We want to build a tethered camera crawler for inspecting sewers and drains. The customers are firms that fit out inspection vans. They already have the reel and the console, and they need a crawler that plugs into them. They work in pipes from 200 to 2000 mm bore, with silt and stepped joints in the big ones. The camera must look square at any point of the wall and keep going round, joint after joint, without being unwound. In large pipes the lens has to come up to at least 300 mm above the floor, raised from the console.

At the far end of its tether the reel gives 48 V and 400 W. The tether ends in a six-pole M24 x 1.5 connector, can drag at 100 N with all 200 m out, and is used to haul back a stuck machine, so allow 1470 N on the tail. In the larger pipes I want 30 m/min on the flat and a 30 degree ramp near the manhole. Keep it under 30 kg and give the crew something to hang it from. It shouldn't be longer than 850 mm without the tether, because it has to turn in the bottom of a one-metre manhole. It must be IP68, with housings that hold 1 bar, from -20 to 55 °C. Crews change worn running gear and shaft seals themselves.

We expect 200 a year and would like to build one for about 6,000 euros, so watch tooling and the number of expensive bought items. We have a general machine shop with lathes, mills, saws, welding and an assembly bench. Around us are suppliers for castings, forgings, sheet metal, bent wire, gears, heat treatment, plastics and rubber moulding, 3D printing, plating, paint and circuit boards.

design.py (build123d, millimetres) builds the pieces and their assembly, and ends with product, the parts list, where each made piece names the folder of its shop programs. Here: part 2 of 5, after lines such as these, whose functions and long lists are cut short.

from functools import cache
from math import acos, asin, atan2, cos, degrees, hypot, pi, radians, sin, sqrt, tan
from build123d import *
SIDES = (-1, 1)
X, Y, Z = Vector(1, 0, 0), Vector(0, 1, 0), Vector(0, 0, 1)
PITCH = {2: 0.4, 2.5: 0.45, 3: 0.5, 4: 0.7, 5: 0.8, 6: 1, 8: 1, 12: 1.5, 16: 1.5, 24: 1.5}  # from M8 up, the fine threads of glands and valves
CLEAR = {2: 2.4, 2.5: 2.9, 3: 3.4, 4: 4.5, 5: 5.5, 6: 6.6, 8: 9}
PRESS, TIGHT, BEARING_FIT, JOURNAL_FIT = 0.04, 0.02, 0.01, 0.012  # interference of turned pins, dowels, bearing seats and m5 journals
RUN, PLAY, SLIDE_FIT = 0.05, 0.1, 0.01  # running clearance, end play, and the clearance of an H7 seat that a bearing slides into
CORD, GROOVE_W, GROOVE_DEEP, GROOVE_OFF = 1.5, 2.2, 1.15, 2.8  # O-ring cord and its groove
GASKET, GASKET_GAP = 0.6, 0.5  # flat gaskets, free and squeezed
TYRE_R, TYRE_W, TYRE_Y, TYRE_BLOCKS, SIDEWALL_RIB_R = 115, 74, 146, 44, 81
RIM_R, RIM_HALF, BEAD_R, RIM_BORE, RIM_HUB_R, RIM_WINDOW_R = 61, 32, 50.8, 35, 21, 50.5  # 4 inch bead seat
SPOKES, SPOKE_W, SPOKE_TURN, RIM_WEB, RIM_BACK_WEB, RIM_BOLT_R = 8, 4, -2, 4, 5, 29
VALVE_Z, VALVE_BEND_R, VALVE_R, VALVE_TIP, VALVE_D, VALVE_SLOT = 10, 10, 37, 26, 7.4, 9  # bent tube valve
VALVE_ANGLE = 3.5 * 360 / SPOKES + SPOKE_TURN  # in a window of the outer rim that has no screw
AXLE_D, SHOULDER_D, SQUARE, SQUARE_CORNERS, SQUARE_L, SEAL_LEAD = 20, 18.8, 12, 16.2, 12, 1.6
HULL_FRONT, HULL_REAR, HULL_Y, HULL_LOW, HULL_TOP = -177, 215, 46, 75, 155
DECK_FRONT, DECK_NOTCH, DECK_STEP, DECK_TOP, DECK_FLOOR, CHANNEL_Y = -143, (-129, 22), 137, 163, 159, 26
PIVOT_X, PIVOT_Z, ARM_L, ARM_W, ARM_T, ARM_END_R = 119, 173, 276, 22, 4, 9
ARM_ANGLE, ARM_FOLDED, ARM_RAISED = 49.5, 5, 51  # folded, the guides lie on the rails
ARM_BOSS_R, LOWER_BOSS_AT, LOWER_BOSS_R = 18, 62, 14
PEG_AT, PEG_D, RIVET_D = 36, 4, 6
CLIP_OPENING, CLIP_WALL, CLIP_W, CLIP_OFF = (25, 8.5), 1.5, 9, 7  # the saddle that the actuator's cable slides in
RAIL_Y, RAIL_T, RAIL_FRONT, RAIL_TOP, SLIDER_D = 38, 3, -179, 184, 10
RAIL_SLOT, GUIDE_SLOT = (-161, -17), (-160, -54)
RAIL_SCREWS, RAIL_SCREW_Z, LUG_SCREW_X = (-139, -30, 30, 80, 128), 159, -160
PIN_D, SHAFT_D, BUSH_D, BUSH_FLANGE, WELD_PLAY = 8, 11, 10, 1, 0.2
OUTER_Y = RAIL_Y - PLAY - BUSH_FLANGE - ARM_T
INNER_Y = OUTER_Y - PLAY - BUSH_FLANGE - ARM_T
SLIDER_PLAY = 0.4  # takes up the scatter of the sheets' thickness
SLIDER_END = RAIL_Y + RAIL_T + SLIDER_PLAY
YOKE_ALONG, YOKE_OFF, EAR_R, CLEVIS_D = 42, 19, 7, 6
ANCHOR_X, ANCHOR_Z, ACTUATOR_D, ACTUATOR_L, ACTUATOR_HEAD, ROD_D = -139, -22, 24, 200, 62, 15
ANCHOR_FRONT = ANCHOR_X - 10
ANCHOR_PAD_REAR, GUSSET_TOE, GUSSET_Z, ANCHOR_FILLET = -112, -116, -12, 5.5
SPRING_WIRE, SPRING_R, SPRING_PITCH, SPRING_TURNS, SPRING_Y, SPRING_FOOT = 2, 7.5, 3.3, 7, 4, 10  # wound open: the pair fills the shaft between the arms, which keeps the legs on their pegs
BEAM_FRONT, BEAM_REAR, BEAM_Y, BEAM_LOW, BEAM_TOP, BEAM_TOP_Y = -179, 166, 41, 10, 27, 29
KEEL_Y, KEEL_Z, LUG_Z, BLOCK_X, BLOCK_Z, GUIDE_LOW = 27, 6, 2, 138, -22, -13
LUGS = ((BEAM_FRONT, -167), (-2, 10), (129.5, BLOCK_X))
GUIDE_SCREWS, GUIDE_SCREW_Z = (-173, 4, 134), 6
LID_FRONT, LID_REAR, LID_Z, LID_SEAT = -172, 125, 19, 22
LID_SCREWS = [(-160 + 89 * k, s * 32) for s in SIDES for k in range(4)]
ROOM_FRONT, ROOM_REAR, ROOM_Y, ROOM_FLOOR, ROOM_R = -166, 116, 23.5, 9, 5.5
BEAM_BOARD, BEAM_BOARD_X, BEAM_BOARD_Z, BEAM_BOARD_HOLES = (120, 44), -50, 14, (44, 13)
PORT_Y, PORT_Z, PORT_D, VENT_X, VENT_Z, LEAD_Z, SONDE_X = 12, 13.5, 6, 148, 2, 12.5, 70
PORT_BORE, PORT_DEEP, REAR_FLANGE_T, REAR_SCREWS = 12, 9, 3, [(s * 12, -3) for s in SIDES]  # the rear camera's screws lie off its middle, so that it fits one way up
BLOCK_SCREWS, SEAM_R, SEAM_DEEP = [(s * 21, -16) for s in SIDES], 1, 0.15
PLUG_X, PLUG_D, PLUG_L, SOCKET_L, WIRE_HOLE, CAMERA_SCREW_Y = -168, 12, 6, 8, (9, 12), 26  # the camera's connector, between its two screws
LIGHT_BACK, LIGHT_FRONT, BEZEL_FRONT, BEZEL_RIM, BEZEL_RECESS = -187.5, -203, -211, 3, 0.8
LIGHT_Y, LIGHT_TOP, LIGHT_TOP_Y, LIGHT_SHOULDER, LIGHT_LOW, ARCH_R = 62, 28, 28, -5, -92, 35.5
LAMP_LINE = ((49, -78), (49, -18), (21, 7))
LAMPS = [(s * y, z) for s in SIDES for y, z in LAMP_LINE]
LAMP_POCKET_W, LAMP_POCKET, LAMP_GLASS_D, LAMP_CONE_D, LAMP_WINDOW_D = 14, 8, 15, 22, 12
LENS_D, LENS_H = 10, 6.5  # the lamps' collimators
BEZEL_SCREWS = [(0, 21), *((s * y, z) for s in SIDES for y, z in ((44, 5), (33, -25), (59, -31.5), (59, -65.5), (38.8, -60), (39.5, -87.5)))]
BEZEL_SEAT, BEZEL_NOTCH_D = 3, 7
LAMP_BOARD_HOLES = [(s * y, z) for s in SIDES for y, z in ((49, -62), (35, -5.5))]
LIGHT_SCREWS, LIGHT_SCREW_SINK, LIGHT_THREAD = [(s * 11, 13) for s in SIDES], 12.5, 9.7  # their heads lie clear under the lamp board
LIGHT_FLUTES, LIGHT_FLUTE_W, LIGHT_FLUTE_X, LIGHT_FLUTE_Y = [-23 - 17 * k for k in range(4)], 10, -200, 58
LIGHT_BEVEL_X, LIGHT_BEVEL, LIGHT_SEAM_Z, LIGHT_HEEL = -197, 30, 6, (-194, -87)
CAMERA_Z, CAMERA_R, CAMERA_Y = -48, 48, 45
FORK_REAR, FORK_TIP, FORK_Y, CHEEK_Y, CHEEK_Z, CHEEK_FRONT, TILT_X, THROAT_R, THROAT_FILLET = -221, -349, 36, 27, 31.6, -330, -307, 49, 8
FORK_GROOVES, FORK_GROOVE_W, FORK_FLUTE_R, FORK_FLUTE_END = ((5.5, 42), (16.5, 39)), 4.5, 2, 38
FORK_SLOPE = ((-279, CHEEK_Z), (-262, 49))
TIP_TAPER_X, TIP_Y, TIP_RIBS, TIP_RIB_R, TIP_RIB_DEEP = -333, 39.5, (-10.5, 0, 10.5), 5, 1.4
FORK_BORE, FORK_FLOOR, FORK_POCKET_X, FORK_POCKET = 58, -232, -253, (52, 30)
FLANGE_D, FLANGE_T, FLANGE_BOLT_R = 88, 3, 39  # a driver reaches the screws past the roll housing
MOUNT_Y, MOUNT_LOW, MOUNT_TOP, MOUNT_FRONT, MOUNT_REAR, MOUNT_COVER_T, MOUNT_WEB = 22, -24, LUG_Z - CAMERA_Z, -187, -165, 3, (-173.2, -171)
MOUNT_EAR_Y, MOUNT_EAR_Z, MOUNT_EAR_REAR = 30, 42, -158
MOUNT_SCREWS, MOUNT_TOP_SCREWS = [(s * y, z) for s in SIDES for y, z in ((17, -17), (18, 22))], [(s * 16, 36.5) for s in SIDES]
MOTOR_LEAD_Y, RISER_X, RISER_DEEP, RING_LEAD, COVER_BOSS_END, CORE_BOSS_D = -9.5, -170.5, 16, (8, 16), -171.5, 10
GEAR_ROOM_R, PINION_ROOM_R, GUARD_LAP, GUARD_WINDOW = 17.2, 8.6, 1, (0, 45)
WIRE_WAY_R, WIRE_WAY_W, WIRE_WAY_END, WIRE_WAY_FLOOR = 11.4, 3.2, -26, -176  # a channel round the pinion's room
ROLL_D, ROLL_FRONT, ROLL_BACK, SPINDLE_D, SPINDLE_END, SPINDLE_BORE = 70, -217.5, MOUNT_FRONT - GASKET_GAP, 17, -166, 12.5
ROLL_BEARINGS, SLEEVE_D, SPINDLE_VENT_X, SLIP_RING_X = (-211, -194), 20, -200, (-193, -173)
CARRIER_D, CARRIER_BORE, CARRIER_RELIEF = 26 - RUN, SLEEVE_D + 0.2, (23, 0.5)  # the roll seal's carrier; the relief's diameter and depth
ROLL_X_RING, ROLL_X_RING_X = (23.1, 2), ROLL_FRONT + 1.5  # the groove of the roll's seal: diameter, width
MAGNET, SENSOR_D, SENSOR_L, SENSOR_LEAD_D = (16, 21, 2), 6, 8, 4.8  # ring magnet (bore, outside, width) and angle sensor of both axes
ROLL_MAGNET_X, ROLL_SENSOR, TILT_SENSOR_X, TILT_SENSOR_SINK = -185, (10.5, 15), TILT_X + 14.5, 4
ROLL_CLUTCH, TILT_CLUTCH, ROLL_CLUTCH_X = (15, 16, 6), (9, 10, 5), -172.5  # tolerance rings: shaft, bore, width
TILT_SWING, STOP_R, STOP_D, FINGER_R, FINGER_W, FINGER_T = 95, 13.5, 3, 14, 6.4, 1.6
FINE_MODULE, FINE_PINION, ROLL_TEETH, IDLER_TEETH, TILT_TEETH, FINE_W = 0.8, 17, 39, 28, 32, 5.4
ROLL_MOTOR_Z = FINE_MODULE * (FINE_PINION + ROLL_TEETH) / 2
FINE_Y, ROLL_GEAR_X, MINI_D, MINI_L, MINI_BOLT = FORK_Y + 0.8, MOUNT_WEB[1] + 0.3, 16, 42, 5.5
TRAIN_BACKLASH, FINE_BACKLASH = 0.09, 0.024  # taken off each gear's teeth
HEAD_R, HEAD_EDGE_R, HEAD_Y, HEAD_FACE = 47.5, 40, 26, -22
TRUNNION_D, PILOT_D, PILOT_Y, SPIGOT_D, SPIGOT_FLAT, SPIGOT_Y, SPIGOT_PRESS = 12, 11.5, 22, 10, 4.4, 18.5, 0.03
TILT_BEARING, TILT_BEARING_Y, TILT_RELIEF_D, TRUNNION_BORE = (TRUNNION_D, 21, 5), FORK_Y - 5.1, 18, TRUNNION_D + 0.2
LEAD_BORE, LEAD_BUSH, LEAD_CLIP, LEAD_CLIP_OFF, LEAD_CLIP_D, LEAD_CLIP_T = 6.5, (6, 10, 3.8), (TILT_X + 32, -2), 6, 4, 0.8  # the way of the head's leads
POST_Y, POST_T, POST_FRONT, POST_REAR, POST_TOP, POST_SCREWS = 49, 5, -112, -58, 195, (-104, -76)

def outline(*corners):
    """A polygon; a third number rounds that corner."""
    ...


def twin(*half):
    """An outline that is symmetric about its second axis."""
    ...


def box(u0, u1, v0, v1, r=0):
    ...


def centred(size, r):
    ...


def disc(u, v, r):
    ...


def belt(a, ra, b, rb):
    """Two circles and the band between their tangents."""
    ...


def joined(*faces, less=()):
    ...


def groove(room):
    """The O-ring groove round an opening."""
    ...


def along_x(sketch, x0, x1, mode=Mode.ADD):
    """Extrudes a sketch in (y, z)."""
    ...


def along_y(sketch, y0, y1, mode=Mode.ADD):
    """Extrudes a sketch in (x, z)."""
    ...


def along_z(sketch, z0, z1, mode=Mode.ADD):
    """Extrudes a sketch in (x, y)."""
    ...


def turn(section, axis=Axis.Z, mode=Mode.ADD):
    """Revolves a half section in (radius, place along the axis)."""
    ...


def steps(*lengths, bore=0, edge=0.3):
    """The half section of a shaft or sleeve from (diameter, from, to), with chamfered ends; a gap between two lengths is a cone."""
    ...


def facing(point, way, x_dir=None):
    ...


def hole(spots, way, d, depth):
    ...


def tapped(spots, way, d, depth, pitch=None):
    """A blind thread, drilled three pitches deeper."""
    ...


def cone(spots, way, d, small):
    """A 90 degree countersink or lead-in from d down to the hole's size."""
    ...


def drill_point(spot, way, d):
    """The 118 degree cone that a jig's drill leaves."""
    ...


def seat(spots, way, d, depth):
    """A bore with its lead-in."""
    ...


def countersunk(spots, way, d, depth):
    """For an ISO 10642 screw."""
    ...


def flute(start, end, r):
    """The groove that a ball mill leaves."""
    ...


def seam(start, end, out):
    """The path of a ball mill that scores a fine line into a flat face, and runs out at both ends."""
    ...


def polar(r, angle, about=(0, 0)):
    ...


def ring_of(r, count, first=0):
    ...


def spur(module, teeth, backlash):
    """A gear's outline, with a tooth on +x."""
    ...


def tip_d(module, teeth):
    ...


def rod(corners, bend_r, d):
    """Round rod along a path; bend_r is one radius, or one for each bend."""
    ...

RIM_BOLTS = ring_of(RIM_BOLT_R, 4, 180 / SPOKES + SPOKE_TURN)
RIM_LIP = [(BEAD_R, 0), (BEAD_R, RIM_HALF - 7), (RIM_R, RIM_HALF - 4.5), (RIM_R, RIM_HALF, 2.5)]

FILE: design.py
def outer_rim_blank():
    """z = 0 is the joint of the two halves."""
    with BuildPart() as blank:
        turn(outline((RIM_BORE / 2, 0), *RIM_LIP, (35, RIM_HALF, 27), (RIM_HUB_R, 8), (RIM_BORE / 2, 8)))
    return blank.part


def make_outer_rim():
    with BuildPart() as rim:
        add(outer_rim_blank())
        for floor, reach in ((RIM_HALF - 4, RIM_WINDOW_R), (RIM_WEB, BEAD_R - 2.3)):  # the windows are narrower under the bead seat
            with BuildSketch(Plane.XY.offset(floor)) as windows:
                Circle(reach)
                Circle(RIM_HUB_R, mode=Mode.SUBTRACT)
                with PolarLocations(RIM_R / 2, SPOKES, SPOKE_TURN):
                    Rectangle(RIM_R, SPOKE_W, mode=Mode.SUBTRACT)
                for corners, r in zip(windows.vertices().group_by(lambda v: float(hypot(v.X, v.Y) > RIM_BOLT_R)), (4.5, 7)):
                    fillet([windows.vertices().sort_by_distance(v)[0] for v in corners], r)
            extrude(amount=RIM_HALF, mode=Mode.SUBTRACT)
        hole([(x, y, 0) for x, y in RIM_BOLTS], Z, CLEAR[6], RIM_WEB)
        along_z(belt(polar(VALVE_R, VALVE_ANGLE), VALVE_SLOT / 2, polar(RIM_R, VALVE_ANGLE), VALVE_SLOT / 2), 0, VALVE_Z + 5, Mode.SUBTRACT)  # the valve's foot covers this slot
    return rim.part


def inner_rim_blank():
    with BuildPart() as blank:
        turn(outline((RIM_BORE / 2, 0), *RIM_LIP, (BEAD_R - 2, RIM_HALF), (BEAD_R - 3.5, RIM_BACK_WEB, 3), (RIM_BORE / 2, RIM_BACK_WEB)))
    return blank.part


def make_inner_rim():
    with BuildPart() as rim:
        add(inner_rim_blank())
        hole([(x, -y, 0) for x, y in RIM_BOLTS], Z, CLEAR[6], RIM_BACK_WEB)
    return rim.part


def valve_stem(d, start):
    """Bent outward, where a pump reaches it between two spokes."""
    with BuildPart() as stem:
        rod([(*polar(r, VALVE_ANGLE), z) for r, z in ((start, VALVE_Z), (VALVE_R, VALVE_Z), (VALVE_R, VALVE_TIP))], VALVE_BEND_R, d)
    return stem.part


def make_pneumatic_tyre():
    """Five rows of blocks on a carcass, with a fine rib round each sidewall."""
    half = TYRE_W / 2
    both = lambda *side: outline(*side, *[(c[0], -c[1], *c[2:]) for c in reversed(side)])
    with BuildPart() as tread:
        turn(both((88, half - 4), (90, half), (105, half - 3, 18), (TYRE_R, 15, 52)))
        for z, w in ((-27, 2.5), (-9.5, 3), (9.5, 3), (27, 2.5)):
            turn(box(80, TYRE_R + 1, z - w / 2, z + w / 2), mode=Mode.SUBTRACT)
        turn(both((60, half - 5), (88, half - 5), (99, half - 8), (107, 15)), mode=Mode.SUBTRACT)
        sweep_back = ((0, 2), (9.5, -1), (14, 1.5), (23, 3), (27, 1), (40, 1))  # (across the tyre, along its run)
        line = [(-z, y) for z, y in reversed(sweep_back[1:])] + list(sweep_back)
        step = radians(360 / TYRE_BLOCKS)
        section = lambda r: Wire.make_polygon([(r, y + s * (r * tan(step / 2) - 1.6), z) for s in SIDES for z, y in line[::s]])
        add(Solid.make_loft([section(80), section(TYRE_R + 2)], ruled=True), mode=Mode.INTERSECT)
    with BuildPart() as tyre:
        turn(both((0.975 * BEAD_R, RIM_HALF - 7), (BEAD_R, RIM_HALF - 7), (RIM_R, RIM_HALF - 4.5), (RIM_R + 1, RIM_HALF - 1), (75, half, 30), (88, half - 0.6, 20), (102.5, half - 5.6, 14), (TYRE_R - 3.5, 14.5, 48)))
        turn(both((BEAD_R + 1.5, RIM_HALF - 13, 4), (76, half - 5, 20), (98, half - 8, 14), (TYRE_R - 8, 14, 30)), mode=Mode.SUBTRACT)
        for s in SIDES:
            turn(disc(SIDEWALL_RIB_R, s * (half - 0.6), 0.8))
        add(valve_stem(VALVE_D, BEAD_R + 1))
        add(valve_stem(3, BEAD_R + 4), mode=Mode.SUBTRACT)
        with PolarLocations(0, TYRE_BLOCKS):
            add(tread.part)
    return tyre.part


# Scissor lift

def arm_outline(*bosses):
    """x runs from the fixed pivot to the slider."""
    half = ARM_W / 2
    with BuildSketch() as arm:
        add([belt((0, 0), ARM_END_R, (30, 0), half), box(30, ARM_L - 30, -half, half), belt((ARM_L - 30, 0), half, (ARM_L, 0), ARM_END_R)])
        add([disc(x, 0, r) for x, r in bosses])
        fillet([v for v in arm.vertices() if abs(abs(v.Y) - half) < 1e-4 and any(abs(hypot(v.X - x, v.Y) - r) < 1e-4 for x, r in bosses)], 14)
    return arm.sketch


def make_outer_arm():
    with BuildPart() as arm:
        along_z(arm_outline((ARM_L / 2, ARM_BOSS_R), (LOWER_BOSS_AT, LOWER_BOSS_R)), 0, ARM_T)
        for x, d in ((0, BUSH_D), (PEG_AT, PEG_D), (ARM_L / 2, RIVET_D), (ARM_L, PIN_D)):
            hole([(x, 0, 0)], Z, d, ARM_T)
    return arm.part


def make_inner_arm():
    with BuildPart() as arm:
        along_z(arm_outline((ARM_L / 2, ARM_BOSS_R - 2)), 0, ARM_T)
        for x, d in ((0, BUSH_D), (ARM_L / 2, BUSH_D), (ARM_L, PIN_D + WELD_PLAY)):
            hole([(x, 0, 0)], Z, d, ARM_T)
    return arm.part


def slot(ends, height):
    return belt((ends[0], height), SLIDER_D / 2 + 0.15, (ends[1], height), SLIDER_D / 2 + 0.15)


def make_rail(tapped_hole=True):
    """Flat: x along the robot, y its height."""
    with BuildPart() as rail:
        along_z(joined(box(RAIL_FRONT, DECK_STEP, HULL_TOP, RAIL_TOP, 1), less=[slot(RAIL_SLOT, PIVOT_Z)]), 0, RAIL_T)
        hole([(x, RAIL_SCREW_Z, 0) for x in (*RAIL_SCREWS, *POST_SCREWS)], Z, CLEAR[4], RAIL_T)
        hole([(PIVOT_X, PIVOT_Z, 0)], Z, 5.2, RAIL_T)
        if tapped_hole:
            hole([(LUG_SCREW_X, RAIL_SCREW_Z, 0)], Z, 4, RAIL_T)  # M4, for accessories
    return rail.part


def make_guide():
    with BuildPart() as guide:
        along_z(joined(box(BEAM_FRONT + PLAY, BLOCK_X - PLAY, GUIDE_LOW, BEAM_LOW, 1), less=[slot(GUIDE_SLOT, 0)]), 0, RAIL_T)
        hole([(x, GUIDE_SCREW_Z, 0) for x in GUIDE_SCREWS], Z, CLEAR[4], RAIL_T)
        hole([(PIVOT_X, 0, 0)], Z, 5.2, RAIL_T)
    return guide.part


def cross_shaft(shoulder, end, d=SHAFT_D):
    with BuildPart() as shaft:
        turn(steps((PIN_D - RUN, -end, -shoulder), (d, -shoulder, shoulder), (PIN_D - RUN, shoulder, end), edge=0.4))
        for s in SIDES:
            tapped([(0, 0, s * end)], Z * -s, 5, 10.5)
    return shaft.part


def make_lower_shaft():
    return cross_shaft(OUTER_Y - PLAY, RAIL_Y)


def make_upper_shaft():
    return cross_shaft(INNER_Y - PLAY, RAIL_Y)


def make_slide_shaft():
    return cross_shaft(INNER_Y, SLIDER_END - PLAY, SLIDER_D)


def make_slide_pin():
    with BuildPart() as pin:
        turn(steps((14, OUTER_Y - 2, OUTER_Y), (PIN_D + PRESS, OUTER_Y, OUTER_Y + ARM_T - 0.2), (PIN_D - RUN, OUTER_Y + ARM_T - 0.2, SLIDER_END - PLAY), bore=5))
    return pin.part


PIN_HEAD_Y = INNER_Y - PLAY - 2


def centre_pin(*end):
    with BuildPart() as pin:
        turn(steps((16, PIN_HEAD_Y, INNER_Y - PLAY), (PIN_D - RUN, INNER_Y - PLAY, OUTER_Y), *end, edge=0.3))
        tapped([(0, 0, PIN_HEAD_Y)], Z, 3, 5.6)  # for the cable's clip
    return pin.part


def make_centre_pin():
    """Pressed into the outer arm and riveted over."""
    return centre_pin((RIVET_D + PRESS, OUTER_Y, OUTER_Y + ARM_T), (8, OUTER_Y + ARM_T, OUTER_Y + ARM_T + 0.5))


def make_cable_clip():
    """A wire saddle. z = 0 lies on the centre pin's head; the cable slides through it along x."""
    (wide, high), top = CLIP_OPENING, CLIP_OPENING[1] + 2 * CLIP_WALL
    with BuildPart() as clip:
        along_x(Pos(0, top / 2) * joined(centred((wide + 2 * CLIP_WALL, top), 2.5 + CLIP_WALL), less=[centred((wide, high), 2.5)]), -CLIP_W / 2, CLIP_W / 2)
        hole([(0, 0, 0)], Z, CLEAR[3], CLIP_WALL)
        hole([(0, 0, top)], -Z, 6.2, CLIP_WALL)
    return clip.part


def make_slider():
    with BuildPart() as slider:
        turn(steps((14, OUTER_Y + ARM_T, RAIL_Y - SLIDER_PLAY), (SLIDER_D, RAIL_Y - SLIDER_PLAY, SLIDER_END), bore=PIN_D, edge=0.2))
    return slider.part


SPACER_L = OUTER_Y - INNER_Y


def make_spacer():
    with BuildPart() as spacer:
        turn(steps((13, 0, SPACER_L), bore=PIN_D))
    return spacer.part


def make_yoke():
    """x runs down the inner arms from their upper pivot, z away from the beam."""
    with BuildPart() as yoke:
        along_y(box(YOKE_ALONG - 12, YOKE_ALONG + EAR_R, -8, 3), -INNER_Y, INNER_Y)
        for s in SIDES:
            along_y(joined(box(YOKE_ALONG - EAR_R, YOKE_ALONG + EAR_R, 3, YOKE_OFF), disc(YOKE_ALONG, YOKE_OFF, EAR_R)), s * (ROD_D / 2 + 0.5), s * (ROD_D / 2 + 5))
        along_z(box(YOKE_ALONG, YOKE_ALONG + 20, -ROD_D / 2 - 0.5, ROD_D / 2 + 0.5, 5.5), -8, 3, Mode.SUBTRACT)  # the rod swings through here
        hole([(YOKE_ALONG, -INNER_Y, YOKE_OFF)], Y, CLEVIS_D, 2 * INNER_Y)
    return yoke.part


CLEVIS_Y = ROD_D / 2 + 5


def make_clevis_pin():
    with BuildPart() as pin:
        turn(steps((9, -CLEVIS_Y - 2, -CLEVIS_Y), (CLEVIS_D + TIGHT, -CLEVIS_Y, 4 - CLEVIS_Y), (CLEVIS_D - RUN, 4 - CLEVIS_Y, CLEVIS_Y + PLAY),
                   (5, CLEVIS_Y + PLAY, CLEVIS_Y + 0.85), (CLEVIS_D - RUN, CLEVIS_Y + 0.85, CLEVIS_Y + 2.5)))
    return pin.part


def rod_eye(angle):
    """Where the actuator's rod meets the yoke, from its anchor, with the arms at that angle."""
    a = radians(angle)
    return Vector(PIVOT_X - YOKE_ALONG * cos(a) + YOKE_OFF * sin(a) - ANCHOR_X, 0, -YOKE_ALONG * sin(a) - YOKE_OFF * cos(a) - ANCHOR_Z)


LIFT_RANGE = [round(rod_eye(a).length - rod_eye(ARM_ANGLE).length, 2) for a in (ARM_FOLDED, ARM_RAISED)]


TERMINAL_X, TERMINAL_Z, ACTUATOR_PLUG_L = ACTUATOR_HEAD - 2, 19.5, 11  # the plug's hexagon turns clear of the tube


def make_actuator_head():
    """Motor end with its eye, terminal box and M8 socket; x runs from the eye along the rod."""
    with BuildPart() as head:
        turn(steps((ACTUATOR_D, 9, ACTUATOR_HEAD), edge=1.5), Axis.X)
        along_y(joined(disc(0, 0, EAR_R), box(0, 11, -EAR_R, EAR_R)), -ROD_D / 2 - 0.3, ROD_D / 2 + 0.3)
        along_y(box(30, TERMINAL_X, 8, TERMINAL_Z + 5.5, 2), -7, 7)
        turn(steps((8, TERMINAL_X - 1, TERMINAL_X + 5)), Axis((0, 0, TERMINAL_Z), X))
        along_y(Pos(17, 0) * outline(*ring_of(3, 6, 30)), -ACTUATOR_D / 2 - 0.3, 0)  # grease plug
        hole([(0, -ROD_D, 0)], Y, CLEVIS_D, 2 * ROD_D)
    return head.part


def make_actuator_plug():
    with BuildPart() as plug:
        along_z(outline(*ring_of(10 / sqrt(3), 6)), 0, 6.5)
        turn(steps((8.5, 6, ACTUATOR_PLUG_L), edge=0.8))
        hole([(0, 0, 0)], Z, 8, 5.5)
    return plug.part


def make_actuator_tube():
    with BuildPart() as tube:
        turn(steps((ACTUATOR_D, ACTUATOR_HEAD, ACTUATOR_L), edge=1.5), Axis.X)
        hole([(ACTUATOR_L, 0, 0)], -X, ROD_D + PLAY, 50 - LIFT_RANGE[0])
    return tube.part


def make_actuator_rod():
    eye = rod_eye(ARM_ANGLE).length
    with BuildPart() as ram:
        turn(steps((ROD_D, ACTUATOR_L - 40, eye + EAR_R), edge=1), Axis.X)
        hole([(eye, -ROD_D, 0)], Y, CLEVIS_D, 2 * ROD_D)
    return ram.part


def spring_path(hand):
    """Foot tip, coil and arm leg of a torsion spring, about the lower shaft."""
    leg = ARM_ANGLE - degrees(asin((SPRING_R + PEG_D / 2 + SPRING_WIRE / 2) / PEG_AT))
    turns = SPRING_TURNS + (180 - SPRING_FOOT - leg) / 360
    start = Vector(sin(radians(SPRING_FOOT)), 0, -cos(radians(SPRING_FOOT)))
    coil = Edge.make_helix(SPRING_PITCH, SPRING_PITCH * turns, SPRING_R, lefthand=hand > 0).moved(facing((0, hand * SPRING_Y, 0), Y * hand, start))
    drop = PIVOT_Z + start.Z * SPRING_R - DECK_FLOOR - SPRING_WIRE / 2
    return coil @ 0 - (coil % 0) * (drop / (coil % 0).Z), coil, coil @ 1 + (coil % 1) * (PEG_AT + 5)


def torsion_spring(hand):
    foot, coil, tip = spring_path(hand)
    with BuildPart() as spring:
        sweep(Face(Wire.make_circle(SPRING_WIRE / 2, Plane(foot, z_dir=coil % 0))), Wire([Edge.make_line(foot, coil @ 0), coil, Edge.make_line(coil @ 1, tip)]))
    return spring.part


def make_left_spring():
    return torsion_spring(-1)


def make_right_spring():
    return torsion_spring(1)


# Beam and light plate

def beam_room():
    return box(ROOM_FRONT, ROOM_REAR, -ROOM_Y, ROOM_Y, ROOM_R)


BEAM_POSTS = [(BEAM_BOARD_X + a * BEAM_BOARD_HOLES[0], b * BEAM_BOARD_HOLES[1]) for a in SIDES for b in SIDES]


BEAM_SHOULDER = BEAM_TOP - (BEAM_Y - BEAM_TOP_Y)
CAMERA_SCREWS = [(PLUG_X, s * CAMERA_SCREW_Y) for s in SIDES]
# The rear block is one piece with the beam, and its joint a scored line
TOP_SEAMS = [seam((BLOCK_X, -BEAM_TOP_Y, BEAM_TOP), (BLOCK_X, BEAM_TOP_Y, BEAM_TOP), Z), *[seam((BLOCK_X, s * BEAM_TOP_Y, BEAM_TOP), (BLOCK_X, s * BEAM_Y, BEAM_SHOULDER), Y * s + Z) for s in SIDES]]
SIDE_SEAMS = {s: seam((BLOCK_X, s * BEAM_Y, BEAM_SHOULDER), (BLOCK_X, s * BEAM_Y, BEAM_LOW + 1), Y * s)[::-1] for s in SIDES}


def make_beam():
    with BuildPart() as beam:
        along_x(twin((BEAM_Y, BEAM_LOW), (BEAM_Y, BEAM_SHOULDER), (BEAM_TOP_Y, BEAM_TOP)), BEAM_FRONT, BEAM_REAR)
        along_y(box(LID_FRONT, LID_REAR, LID_Z, BEAM_TOP), -BEAM_Y, BEAM_Y, Mode.SUBTRACT)
        along_y(outline((BLOCK_X, BEAM_LOW), (BLOCK_X, BLOCK_Z), (BEAM_REAR - 8, BLOCK_Z), (BEAM_REAR, BLOCK_Z + 8), (BEAM_REAR, BEAM_LOW)), -BEAM_Y, BEAM_Y)
        with BuildSketch(Plane.XY.offset(KEEL_Z)) as keel:
            add([box(BEAM_FRONT, BLOCK_X, -KEEL_Y, KEEL_Y), *[box(a, b, -RAIL_Y, RAIL_Y) for a, b in LUGS[1:]]])
            fillet([v for v in keel.vertices() if abs(abs(v.Y) - KEEL_Y) < 1e-4 and v.X > BEAM_FRONT + 1], 3.2)
        extrude(amount=BEAM_LOW - KEEL_Z)
        along_z(joined(*[box(a, b, -RAIL_Y, RAIL_Y) for a, b in LUGS[1:]]), LUG_Z, KEEL_Z)
        pad = [(BEAM_FRONT, RAIL_Y), (LUGS[0][1], RAIL_Y), (LUGS[0][1], MOUNT_EAR_Y, 3.2), (MOUNT_EAR_REAR, KEEL_Y), (ANCHOR_PAD_REAR, KEEL_Y)]  # the front lugs, the camera's seat, and a thick floor over the actuator's ears
        along_z(outline(*pad, *[(c[0], -c[1], *c[2:]) for c in reversed(pad)]), LUG_Z, BEAM_LOW)
        web = outline((MOUNT_EAR_REAR, KEEL_Z), (MOUNT_EAR_REAR, LUG_Z), (ANCHOR_FRONT, LUG_Z, ANCHOR_FILLET), (ANCHOR_FRONT, ANCHOR_Z), (ANCHOR_X + EAR_R, ANCHOR_Z),
                      (ANCHOR_X + EAR_R, GUSSET_Z, ANCHOR_FILLET), (GUSSET_TOE, LUG_Z, ANCHOR_FILLET), (ANCHOR_PAD_REAR, LUG_Z), (ANCHOR_PAD_REAR, KEEL_Z))
        for s in SIDES:
            along_y(joined(web, belt((ANCHOR_FRONT + EAR_R, ANCHOR_Z), EAR_R, (ANCHOR_X, ANCHOR_Z), EAR_R)), s * (ROD_D / 2 + 0.5), s * CLEVIS_Y)
            tapped([(x, s * RAIL_Y, GUIDE_SCREW_Z) for x in GUIDE_SCREWS], Y * -s, 4, 8.5)
        hole([(ANCHOR_X, -BEAM_Y, ANCHOR_Z)], Y, CLEVIS_D, 2 * BEAM_Y)
        along_z(beam_room(), ROOM_FLOOR, LID_Z, Mode.SUBTRACT)
        along_z(joined(*[disc(x, y, 3.5) for x, y in BEAM_POSTS]), ROOM_FLOOR, BEAM_BOARD_Z)
        along_z(groove(beam_room()), LID_Z - GROOVE_DEEP, LID_Z, Mode.SUBTRACT)
        tapped([(x, y, BEAM_BOARD_Z) for x, y in BEAM_POSTS], -Z, 2.5, 4.2)
        hole([(x, y, LID_Z) for x, y in LID_SCREWS], -Z, 3, LID_Z - BEAM_LOW)
        tapped([(BEAM_FRONT, y, z) for y, z in LIGHT_SCREWS], X, 4, LIGHT_THREAD)
        hole([(BEAM_FRONT, 0, LEAD_Z)], X, 6, ROOM_FRONT - BEAM_FRONT)
        seat([(PLUG_X, 0, LUG_Z)], Z, PLUG_D, SOCKET_L)
        hole([(PLUG_X, 0, LUG_Z)], Z, *WIRE_HOLE)  # the wires' way into the room
        drill_point((PLUG_X, 0, LUG_Z + WIRE_HOLE[1]), Z, WIRE_HOLE[0])
        tapped([(x, y, LUG_Z) for x, y in CAMERA_SCREWS], Z, 4, 9.5)
        tapped([(BLOCK_X, y, z) for y, z in BLOCK_SCREWS], X, 3, 7)
        tapped([(BEAM_REAR, -PORT_Y, PORT_Z)], -X, 12, PORT_DEEP)  # gland, M12 x 1.5
        seat([(BEAM_REAR, PORT_Y, PORT_Z)], -X, PORT_BORE, PORT_DEEP)  # the rear camera's spigot
        drill_point((BEAM_REAR - PORT_DEEP, PORT_Y, PORT_Z), -X, PORT_BORE - 0.2)
        tapped([(BEAM_REAR, PORT_Y + y, PORT_Z + z) for y, z in REAR_SCREWS], -X, 3, 6.5)
        hole([(BEAM_REAR, s * PORT_Y, PORT_Z) for s in SIDES], -X, PORT_D, BEAM_REAR - ROOM_REAR)
        hole([(VENT_X, -BEAM_Y, VENT_Z)], Y, 12, 9)  # relief valve, M12 x 1.5
        hole([(VENT_X, -BEAM_Y, VENT_Z)], Y, 12 - PITCH[12], 14)
        hole([(VENT_X, -BEAM_Y, VENT_Z)], Y, 4, BEAM_Y - PORT_Y)
        tapped([(VENT_X, -PORT_Y, BLOCK_Z)], Z, 8, 9.5)  # fill valve, M8 x 1
        hole([(VENT_X, -PORT_Y, BLOCK_Z)], Z, 5, PORT_Z - BLOCK_Z)
        for start, end in (*TOP_SEAMS, *SIDE_SEAMS.values()):
            flute(start, end, SEAM_R)
    return beam.part


def make_lid():
    with BuildPart() as lid:
        edge = BEAM_TOP_Y + BEAM_TOP - LID_Z - 0.8
        along_x(twin((edge, LID_Z), (edge, LID_Z + 0.8), (BEAM_TOP_Y, BEAM_TOP)), LID_FRONT + 0.2, LID_REAR - 0.2)
        along_z(beam_room(), LID_Z, BEAM_TOP - 2.5, Mode.SUBTRACT)
        hole([(x, y, BEAM_TOP) for x, y in LID_SCREWS], -Z, CLEAR[3], BEAM_TOP - LID_Z)
        hole([(x, y, BEAM_TOP) for x, y in LID_SCREWS], -Z, 7, BEAM_TOP - LID_SEAT)
    return lid.part


def arch(inset=0):
    """The light plate seen from the front; inset takes a border off its outer edge."""
    slant = inset * tan(radians(22.5))
    half = ((LIGHT_Y - inset - 4, LIGHT_LOW + inset), (LIGHT_Y - inset, LIGHT_LOW + inset + 4), (LIGHT_Y - inset, LIGHT_SHOULDER - slant, 6), (LIGHT_TOP_Y - slant, LIGHT_TOP - inset, 10))
    if inset:
        return twin((LIGHT_Y - inset, LIGHT_LOW - 10), *half[2:])
    return joined(twin(*half), less=[disc(0, CAMERA_Z, ARCH_R), box(-ARCH_R, ARCH_R, LIGHT_LOW, CAMERA_Z)])


def lamp_track(width):
    """A band through the six lamps, with a bay for the lead."""
    line = [*[(-y, z) for y, z in LAMP_LINE], *reversed(LAMP_LINE)]
    with BuildSketch() as track:
        add([belt(a, width / 2, b, width / 2) for a, b in zip(line, line[1:])])
        add(belt((0, LAMP_LINE[2][1]), width / 2 - 2.5, (0, LEAD_Z - 1), width / 2 - 2.5))
    return track.sketch.face()


def lead_room():
    """The lead and both screws between beam and light housing lie within one O-ring."""
    return belt(LIGHT_SCREWS[0], 3.5, LIGHT_SCREWS[1], 3.5)


def light_seam(s):
    """Crown and legs are one piece, and their joint a scored line"""
    run, rise = LIGHT_Y - LIGHT_TOP_Y, LIGHT_TOP - LIGHT_SHOULDER
    y = s * (LIGHT_Y - (LIGHT_SEAM_Z - LIGHT_SHOULDER) * run / rise)
    return seam((LIGHT_FRONT, y, LIGHT_SEAM_Z), (BEAM_FRONT, y, LIGHT_SEAM_Z), (0, s * rise, run))


def make_light_housing():
    with BuildPart() as housing:
        along_x(arch(), LIGHT_FRONT, BEAM_FRONT)
        along_x(box(-LIGHT_Y, LIGHT_Y, LIGHT_LOW, LUG_Z + 0.5), LIGHT_BACK, BEAM_FRONT, Mode.SUBTRACT)  # the camera's mount passes with 0.5 to spare
        along_x(box(-LIGHT_Y, LIGHT_Y, LIGHT_LOW, LIGHT_HEEL[1]), LIGHT_HEEL[0], LIGHT_BACK, Mode.SUBTRACT)
        floor = LIGHT_FRONT + LAMP_POCKET
        along_x(lamp_track(LAMP_POCKET_W), LIGHT_FRONT, floor, Mode.SUBTRACT)
        for s in SIDES:
            bevel_y = LIGHT_Y - (BEAM_FRONT - LIGHT_BEVEL_X) * tan(radians(LIGHT_BEVEL))
            along_z(outline((LIGHT_BEVEL_X, s * LIGHT_Y), (BEAM_FRONT, s * bevel_y), (BEAM_FRONT, s * LIGHT_Y)), LIGHT_LOW, LIGHT_TOP, Mode.SUBTRACT)
            along_y(joined(*[box(LIGHT_FLUTE_X, BEAM_FRONT, z - LIGHT_FLUTE_W / 2, z + LIGHT_FLUTE_W / 2, 2.2) for z in LIGHT_FLUTES]), s * LIGHT_FLUTE_Y, s * LIGHT_Y, Mode.SUBTRACT)
            flute(*light_seam(s), SEAM_R)
        tapped([(LIGHT_FRONT, y, z) for y, z in BEZEL_SCREWS], X, 2.5, 5.7)
        tapped([(floor, y, z) for y, z in LAMP_BOARD_HOLES], X, 2.5, 4.2)
        hole([(LIGHT_FRONT, y, z) for y, z in LIGHT_SCREWS], X, CLEAR[4], BEAM_FRONT - LIGHT_FRONT)
        hole([(LIGHT_FRONT, y, z) for y, z in LIGHT_SCREWS], X, 8, LIGHT_SCREW_SINK)
        hole([(floor, 0, LEAD_Z)], X, 6, BEAM_FRONT - floor)
        along_x(groove(lead_room()), BEAM_FRONT - GROOVE_DEEP, BEAM_FRONT, Mode.SUBTRACT)
    return housing.part


def make_bezel():
    back = LIGHT_FRONT - GASKET_GAP
    with BuildPart() as bezel:
        along_x(arch(), BEZEL_FRONT, back)
        along_x(arch(BEZEL_RIM), BEZEL_FRONT, BEZEL_FRONT + BEZEL_RECESS, Mode.SUBTRACT)
        hole([(BEZEL_FRONT, y, z) for y, z in LAMPS], X, LAMP_WINDOW_D, back - BEZEL_FRONT)
        cone([(BEZEL_FRONT, y, z) for y, z in LAMPS], X, LAMP_CONE_D, LAMP_WINDOW_D)
        hole([(back, y, z) for y, z in LAMPS], -X, LAMP_GLASS_D, 2)
        hole([(BEZEL_FRONT, y, z) for y, z in BEZEL_SCREWS], X, CLEAR[2.5], back - BEZEL_FRONT)
        hole([(BEZEL_FRONT, y, z) for y, z in BEZEL_SCREWS], X, 5, BEZEL_SEAT)
        hole([(BEZEL_FRONT, y, z) for y, z in BEZEL_SCREWS if abs(y) > LAMP_LINE[0][0]], X, BEZEL_NOTCH_D, BEZEL_SEAT)  # these break through the rim
    return bezel.part

def make_lamp_lens():
    """A collimator in its holder; z = 0 lies on the board."""
    with BuildPart() as lens:
        turn(steps((LENS_D, 0, LENS_H)))
        hole([(0, 0, 0)], Z, 6.5, 3)
    return lens.part


def gasket(shape, opening, screws):
    with BuildPart() as part:
        along_z(joined(shape, less=[opening, *[disc(u, v, d / 2) for u, v, d in screws]]), 0, GASKET)
    return part.part


def make_bezel_gasket():
    return gasket(arch(), lamp_track(LAMP_POCKET_W), [(y, z, 2.6) for y, z in BEZEL_SCREWS])


# Camera

PINION_AXIS = (0, ROLL_MOTOR_Z)
WIRE_ROOM_R = WIRE_WAY_R + WIRE_WAY_W / 2


def guard_outline(play=0):
    return joined(disc(0, 0, GEAR_ROOM_R + GUARD_LAP + play), disc(*PINION_AXIS, WIRE_ROOM_R + play))


def mount_outline(top=MOUNT_TOP):
    return twin((MOUNT_Y, MOUNT_LOW, 6), (MOUNT_Y, top))


def make_camera_mount():
    """Two screws from below draw its flange against the beam, with the plug and its O-ring between them.
    The wires drop from the plug into a channel that a wall parts from the gears; its ends open to the motor and to the angle sensor."""
    top = lambda x, y=0: [(x, y, MOUNT_TOP)]
    with BuildPart() as mount:
        along_x(mount_outline(), MOUNT_FRONT, MOUNT_REAR)
        along_x(box(-MOUNT_EAR_Y, MOUNT_EAR_Y, MOUNT_EAR_Z, MOUNT_TOP), MOUNT_FRONT, MOUNT_EAR_REAR)
        turn(steps((26 - RUN, ROLL_BEARINGS[1] + 5 + PLAY, MOUNT_FRONT + 1)), Axis.X)  # the roll housing's pilot
        along_x(joined(disc(0, 0, GEAR_ROOM_R), disc(*PINION_AXIS, PINION_ROOM_R)), MOUNT_WEB[1], MOUNT_REAR, Mode.SUBTRACT)
        with BuildSketch(mode=Mode.PRIVATE) as wire_way:
            with BuildLine():
                middle = CenterArc(PINION_AXIS, WIRE_WAY_R, WIRE_WAY_END, 185 - WIRE_WAY_END, mode=Mode.PRIVATE)
            SlotArc(middle, WIRE_WAY_W)
        along_x(wire_way.sketch, WIRE_WAY_FLOOR, MOUNT_REAR, Mode.SUBTRACT)
        along_x(belt((0, ROLL_MOTOR_Z), MINI_D / 2 + 0.25, (MOTOR_LEAD_Y, ROLL_MOTOR_Z), 2.6), MOUNT_FRONT, MOUNT_WEB[0], Mode.SUBTRACT)
        hole([(MOUNT_REAR, 0, 0)], -X, 23, 30)
        hole([(MOUNT_WEB[1], *PINION_AXIS)], -X, 6, 3)
        countersunk([(MOUNT_WEB[1], s * MINI_BOLT, ROLL_MOTOR_Z) for s in SIDES], -X, 2, 3)
        hole([(MOUNT_FRONT, *ROLL_SENSOR)], X, SENSOR_D, ROLL_MAGNET_X + SENSOR_L - MOUNT_FRONT)
        hole([(MOUNT_FRONT, *ROLL_SENSOR)], X, SENSOR_LEAD_D, MOUNT_WEB[0] + 0.7 - MOUNT_FRONT)
        hole([(MOUNT_REAR, y, z) for y, z in MOUNT_SCREWS], -X, CLEAR[3], MOUNT_REAR - MOUNT_FRONT)
        tapped([(MOUNT_REAR, y, z) for y, z in MOUNT_TOP_SCREWS], -X, 3, 7)
        for x, y in CAMERA_SCREWS:
            hole(top(x, y), -Z, CLEAR[4], MOUNT_TOP - MOUNT_EAR_Z)
        hole(top(PLUG_X), -Z, PLUG_D + 2 * GROOVE_W, GROOVE_DEEP)  # O-ring 13 x 1.5
        hole(top(PLUG_X), -Z, PLUG_D, PLUG_L)
        hole(top(RISER_X), -Z, 6, RISER_DEEP)
    return mount.part


PLUG_NOSE = (9.4, 5.5)


def plug_nose(play=0):
    """With its key."""
    r = PLUG_NOSE[0] / 2 + play
    return joined(disc(0, 0, r), box(0, r + 0.6, -1 - play, 1 + play))


def make_camera_plug():
    """z = 0 is the face of the beam. Its middle is open, so that camera and beam share their air."""
    with BuildPart() as plug:
        turn(steps((PLUG_D - RUN, -PLUG_L, 0)))
        along_z(plug_nose(), 0, PLUG_NOSE[1])
        chamfer(plug.edges().group_by(Axis.Z)[-1], 0.3)
        hole([(-1, 0, -PLUG_L)], Z, 1.5, PLUG_L + PLUG_NOSE[1])
    return plug.part


def make_camera_socket():
    with BuildPart() as socket:
        turn(steps((PLUG_D - RUN, 0.2, SOCKET_L)))
        along_z(plug_nose(RUN), 0, PLUG_NOSE[1] + 0.5, Mode.SUBTRACT)
        hole([(-1, 0, 0)], Z, 1.5, SOCKET_L)
    return socket.part


MOUNT_BACK = MOUNT_REAR + GASKET_GAP + MOUNT_COVER_T


def cover_outline():
    return mount_outline(MOUNT_EAR_Z - 0.5)


def make_mount_cover():
    """A slotted boss holds the slip ring's core still. The wires leave its end, and run behind the gear guard to a pocket for their slack."""
    inside, groove_floor = MOUNT_BACK - MOUNT_COVER_T, MOUNT_BACK - 1
    with BuildPart() as cover:
        along_x(cover_outline(), inside, MOUNT_BACK)
        along_x(disc(0, 0, CORE_BOSS_D / 2), COVER_BOSS_END, inside)
        hole([(COVER_BOSS_END, 0, 0)], X, 5, groove_floor - COVER_BOSS_END)
        along_x(joined(belt((0, 0), 1.6, RING_LEAD, 1.6), disc(*PINION_AXIS, WIRE_ROOM_R)), COVER_BOSS_END, groove_floor, Mode.SUBTRACT)
        countersunk([(MOUNT_BACK, y, z) for y, z in MOUNT_SCREWS + MOUNT_TOP_SCREWS], -X, 3, MOUNT_COVER_T)
    return cover.part


def make_gear_guard():
    """A thin sheet shuts the gear room, and sets the squeeze of the gasket round it. The slip ring's lead passes its notch."""
    start, end = (polar(WIRE_ROOM_R - 0.7, angle, PINION_AXIS) for angle in GUARD_WINDOW)
    with BuildPart() as guard:
        along_z(joined(guard_outline(), less=[disc(0, 0, CORE_BOSS_D / 2 + 0.15), belt(start, 2, end, 2)]), 0, GASKET_GAP)
    return guard.part


def make_mount_gasket():
    return gasket(cover_outline(), guard_outline(0.2), [(y, z, 3.2) for y, z in MOUNT_SCREWS + MOUNT_TOP_SCREWS])


def make_roll_gasket():
    with BuildSketch() as face:
        add(mount_outline())
        Circle(ROLL_D / 2, mode=Mode.INTERSECT)
    opening = joined(belt((0, 0), 13.2, (0, ROLL_MOTOR_Z), MINI_D / 2 + 0.5), disc(MOTOR_LEAD_Y, ROLL_MOTOR_Z, 2.6))
    return gasket(face.sketch, opening, [(y, z, 3.2) for y, z in MOUNT_SCREWS])


def roll_housing_blank():
    with BuildPart() as blank:
        turn(steps((ROLL_D, ROLL_FRONT, ROLL_BACK), bore=23, edge=0.6), Axis.X)
        seat([(ROLL_FRONT, 0, 0)], X, 26 - BEARING_FIT, ROLL_BEARINGS[0] + 5 - ROLL_FRONT)  # bearings 6803
        seat([(ROLL_BACK, 0, 0)], -X, 26 - BEARING_FIT, ROLL_BACK - ROLL_BEARINGS[1])
    return blank.part


def make_roll_housing():
    with BuildPart() as housing:
        add(roll_housing_blank())
        for y, d in ((0, MINI_D + 0.5), (MOTOR_LEAD_Y, 4)):  # the motor, and its lead beside it
            hole([(MOUNT_FRONT, y, ROLL_MOTOR_Z)], -X, d, MOUNT_FRONT - MOUNT_WEB[0] + MINI_L + 0.8)
        tapped([(ROLL_BACK, y, z) for y, z in MOUNT_SCREWS], -X, 3, 10.5)
    return housing.part


SPIGOT_GROOVE = FORK_REAR - 2.2
FLANGE_SCREWS = ring_of(FLANGE_BOLT_R, 4, 45)
SPINDLE_CLIP, SPINDLE_CLIP_X = (16.2, 20, 0.8), ROLL_BEARINGS[1] + 5.2  # groove, outside, thickness; it leaves the bearings 0.2 of end play


def spindle_blank():
    spigot, flange, clip_end = FORK_BORE - RUN, FORK_REAR + FLANGE_T, SPINDLE_CLIP_X + SPINDLE_CLIP[2] + RUN
    with BuildPart() as blank:
        turn(steps((spigot, FORK_REAR - 4.6, SPIGOT_GROOVE - 1), (FORK_BORE - 2 * GROOVE_DEEP, SPIGOT_GROOVE - 1, SPIGOT_GROOVE + 1), (spigot, SPIGOT_GROOVE + 1, FORK_REAR),
                   (FLANGE_D, FORK_REAR, flange), (SPINDLE_D, flange, SPINDLE_CLIP_X), (SPINDLE_CLIP[0], SPINDLE_CLIP_X, clip_end), (SPINDLE_D, clip_end, ROLL_MAGNET_X),
                   (ROLL_CLUTCH[1] - RUN, ROLL_MAGNET_X, ROLL_CLUTCH_X), (ROLL_CLUTCH[0], ROLL_CLUTCH_X, SPINDLE_END), bore=SPINDLE_BORE, edge=0.5), Axis.X)
        hole([(FORK_REAR - 1, 0, 0)], -X, 50, 4)
    return blank.part


def make_spindle():
    with BuildPart() as spindle:
        add(spindle_blank())
        countersunk([(FORK_REAR + FLANGE_T, y, z) for y, z in FLANGE_SCREWS], -X, 3, FLANGE_T)
        hole([(SPINDLE_VENT_X, 0, 0)], Z, 2, SPINDLE_D)  # lets the air past the slip ring
    return spindle.part


def make_seal_sleeve(stock=0):
    """The hard, ground track of the roll seal, with a cone that leads the lips on. z runs along the roll axis."""
    start, end, lead = FORK_REAR + FLANGE_T, ROLL_BEARINGS[0], (SLEEVE_D - 18.8) / 2
    with BuildPart() as sleeve:
        turn(outline((SPINDLE_D / 2 + RUN / 2, start), (SLEEVE_D / 2 + stock, start), (SLEEVE_D / 2 + stock, end - SEAL_LEAD * (1 + stock / lead)), (SLEEVE_D / 2 - lead, end), (SPINDLE_D / 2 + RUN / 2, end)))
    return sleeve.part


def make_seal_carrier():
    """Glued into the roll housing, against the outer ring of the front bearing. Its closed groove holds the X-ring against the air inside and the water outside."""
    with BuildPart() as carrier:
        turn(steps((CARRIER_D, ROLL_FRONT, ROLL_BEARINGS[0]), bore=CARRIER_BORE), Axis.X)
        hole([(ROLL_X_RING_X, 0, 0)], X, *ROLL_X_RING)
        hole([(ROLL_BEARINGS[0], 0, 0)], -X, *CARRIER_RELIEF)
    return carrier.part


def make_spindle_clip():
    with BuildPart() as clip:
        along_z(joined(disc(0, 0, SPINDLE_CLIP[1] / 2), less=[disc(0, 0, SPINDLE_CLIP[0] / 2), box(0, SPINDLE_CLIP[1], -1, 1)]), 0, SPINDLE_CLIP[2])
    return clip.part


def roll_gear_blank():
    """z runs along the roll axis. It rides on the spindle, and a tolerance ring drives it."""
    start = ROLL_MAGNET_X + MAGNET[2] + PLAY
    with BuildPart() as blank:
        turn(steps((21, start, ROLL_GEAR_X), (tip_d(FINE_MODULE, ROLL_TEETH), ROLL_GEAR_X, SPINDLE_END), bore=ROLL_CLUTCH[1], edge=0.2))
        cone([(0, 0, start)], Z, ROLL_CLUTCH[1] + 0.8, ROLL_CLUTCH[1])
    return blank.part


def make_roll_gear():
    with BuildPart() as gear:
        add(roll_gear_blank())
        along_z(spur(FINE_MODULE, ROLL_TEETH, FINE_BACKLASH), ROLL_MAGNET_X, SPINDLE_END, Mode.INTERSECT)
    return gear.part


def fine_blank(teeth, bore):
    with BuildPart() as blank:
        turn(steps((tip_d(FINE_MODULE, teeth), 0, FINE_W), bore=bore, edge=0.2))
    return blank.part


def fine_gear(teeth, bore):
    with BuildPart() as gear:
        add(fine_blank(teeth, bore))
        along_z(spur(FINE_MODULE, teeth, FINE_BACKLASH), 0, FINE_W, Mode.INTERSECT)
    return gear.part


PINION_BORE, PINION_FLAT, IDLER_BORE = 3 + RUN, 1.05, 3.03  # these suit bought 3 mm D-shafts and dowels


def make_camera_pinion():
    with BuildPart() as pinion:
        add(fine_gear(FINE_PINION, 0))
        along_z(joined(disc(0, 0, PINION_BORE / 2), less=[box(PINION_FLAT, 3, -3, 3)]), 0, FINE_W, Mode.SUBTRACT)
    return pinion.part


def camera_motor_shaft(length):
    with BuildPart() as shaft:
        turn(steps((3, -5.4, length)))
        along_z(box(PINION_FLAT - RUN, 3, -3, 3), length - FINE_W, length, Mode.SUBTRACT)
    return shaft.part


def make_tilt_idler():
    return fine_gear(IDLER_TEETH, IDLER_BORE)


def make_tilt_gear():
    return fine_gear(TILT_TEETH, TILT_CLUTCH[1])


# A trunnion's flatted spigot is pressed into the head, until its pilot stops on the floor of the counterbore, which an O-ring seals.
# A cone leads the hardened, ground journal through its X-ring; the collar leaves the bearing its end play.
COLLAR_Y, TILT_COLLAR_D, PILOT_GROOVE_Y, JOURNAL_Y = TILT_BEARING_Y + TILT_BEARING[2] + PLAY, 14.5, (PILOT_Y + HEAD_Y) / 2, CHEEK_Y + 0.2
TRUNNION_FITS = [(SPIGOT_D + SPIGOT_PRESS, SPIGOT_Y, PILOT_Y), (PILOT_D - RUN, PILOT_Y, HEAD_Y), (TRUNNION_D, JOURNAL_Y, COLLAR_Y)]
CLUTCH_SEAT = (TILT_CLUTCH[0], FINE_Y, FINE_Y + FINE_W)
FINGER_Y = COLLAR_Y + 0.4
TILT_MAGNET_Y = FINGER_Y + FINGER_T
HOLLOW_END = TILT_MAGNET_Y + MAGNET[2]
LEAD_BUSH_Y = HOLLOW_END + 0.3 - LEAD_BUSH[2]


def trunnion_lengths(stock):
    """stock is what the grinding wheel takes off."""
    spigot, (pilot, start, end), (journal, _, collar) = [(d + 2 * stock, start, end) for d, start, end in TRUNNION_FITS]
    up_the_cone = 2 * stock * (JOURNAL_Y - HEAD_Y) / (journal - pilot)
    near, far = PILOT_GROOVE_Y - 1, PILOT_GROOVE_Y + 1
    return spigot, (pilot, start, near), (PILOT_D - 2 * GROOVE_DEEP, near, far), (pilot, far, end + up_the_cone), (journal, JOURNAL_Y + up_the_cone, collar)


def cut_spigot_flat():
    along_z(box(SPIGOT_FLAT - TIGHT, SPIGOT_D, -SPIGOT_D, SPIGOT_D), SPIGOT_Y, PILOT_Y, Mode.SUBTRACT)


def drive_trunnion_blank(stock=0):
    with BuildPart() as blank:
        turn(steps(*trunnion_lengths(stock), (TILT_COLLAR_D, COLLAR_Y, FINE_Y), (CLUTCH_SEAT[0] + 2 * stock, *CLUTCH_SEAT[1:]), edge=0.3 + stock))
        tapped([(0, 0, FINE_Y + FINE_W)], -Z, 4, 8)  # for a puller
    return blank.part


def make_drive_trunnion(stock=0):
    with BuildPart() as trunnion:
        add(drive_trunnion_blank(stock))
        cut_spigot_flat()
    return trunnion.part


def hollow_trunnion_blank(stock=0):
    with BuildPart() as blank:
        turn(steps(*trunnion_lengths(stock), (TILT_COLLAR_D, COLLAR_Y, FINGER_Y), (2 * FINGER_R, FINGER_Y, TILT_MAGNET_Y), (MAGNET[0] - RUN, TILT_MAGNET_Y, HOLLOW_END), bore=LEAD_BORE, edge=0.3 + stock))
        seat([(0, 0, HOLLOW_END)], -Z, LEAD_BUSH[1], HOLLOW_END - LEAD_BUSH_Y)
        cone([(0, 0, SPIGOT_Y)], Z, LEAD_BORE + 0.8, LEAD_BORE)
    return blank.part


def make_hollow_trunnion(stock=0):
    """Its finger meets two pins in the cheek, so that the head cannot wind up its leads."""
    with BuildPart() as trunnion:
        add(hollow_trunnion_blank(stock))
        with BuildSketch() as finger:
            add([disc(0, 0, MAGNET[0] / 2 + 0.5), box(-FINGER_R - 1, 0, -FINGER_W / 2, FINGER_W / 2)])
            fillet([v for v in finger.vertices() if -FINGER_R < v.X < 0], 2.1)
        extrude(amount=HOLLOW_END, mode=Mode.INTERSECT)
        cut_spigot_flat()
    return trunnion.part


def make_lead_bush():
    """Its rounded mouth is all that the head's leads touch where the trunnion turns about them."""
    inside, outside, long = LEAD_BUSH[0] / 2, LEAD_BUSH[1] / 2 + PRESS, LEAD_BUSH[2]
    with BuildPart() as bush:
        turn(outline((inside, 0), (outside - 0.3, 0), (outside, 0.3), (outside, long), (inside, long, 1.6)))
    return bush.part


def make_lead_clip():
    """A P-clip; z = 0 lies on the cheek, and the leads run along x."""
    r = LEAD_CLIP_D / 2 + LEAD_CLIP_T
    with BuildPart() as clip:
        along_z(joined(disc(0, 0, 3), box(-3, 3, 0, LEAD_CLIP_OFF)), 0, LEAD_CLIP_T)
        along_x(disc(LEAD_CLIP_OFF, r, r), -3, 3)
        hole([(-3, LEAD_CLIP_OFF, r)], X, LEAD_CLIP_D, 6)
        hole([(0, 0, 0)], Z, CLEAR[2.5], LEAD_CLIP_T)
    return clip.part


def fork_blank():
    with BuildPart() as blank:
        turn(outline((0, FORK_TIP), (TIP_Y + 3, FORK_TIP), (CAMERA_R, TIP_TAPER_X), (CAMERA_R, FORK_REAR - 2), (CAMERA_R - 2, FORK_REAR), (0, FORK_REAR)), Axis.X)
        seat([(FORK_REAR, 0, 0)], -X, FORK_BORE, FORK_REAR - FORK_FLOOR)
    return blank.part


def tip_flutes(s):
    """Three grooves that follow the taper of a cheek's tip."""
    slope = Vector(FORK_TIP - TIP_TAPER_X, s * (TIP_Y - CAMERA_Y), 0).normalized()
    start = Vector(TIP_TAPER_X, s * CAMERA_Y, 0) + slope * 4 + slope.cross(Z) * (s * (TIP_RIB_R - TIP_RIB_DEEP))
    return [(start + Z * z, start + Z * z + slope * 17) for z in TIP_RIBS]


def slope_flutes(s):
    """The grooves between the fins run on down the slope behind the head."""
    (x0, z0), (x1, z1) = FORK_SLOPE
    on_slope = lambda y, z: Vector(x0 + (z - z0) * (x1 - x0) / (z1 - z0), y, s * z)
    return [(on_slope(t * y, FORK_FLUTE_END), on_slope(t * y, floor + 2 * FORK_FLUTE_R)) for y, floor in FORK_GROOVES for t in SIDES]
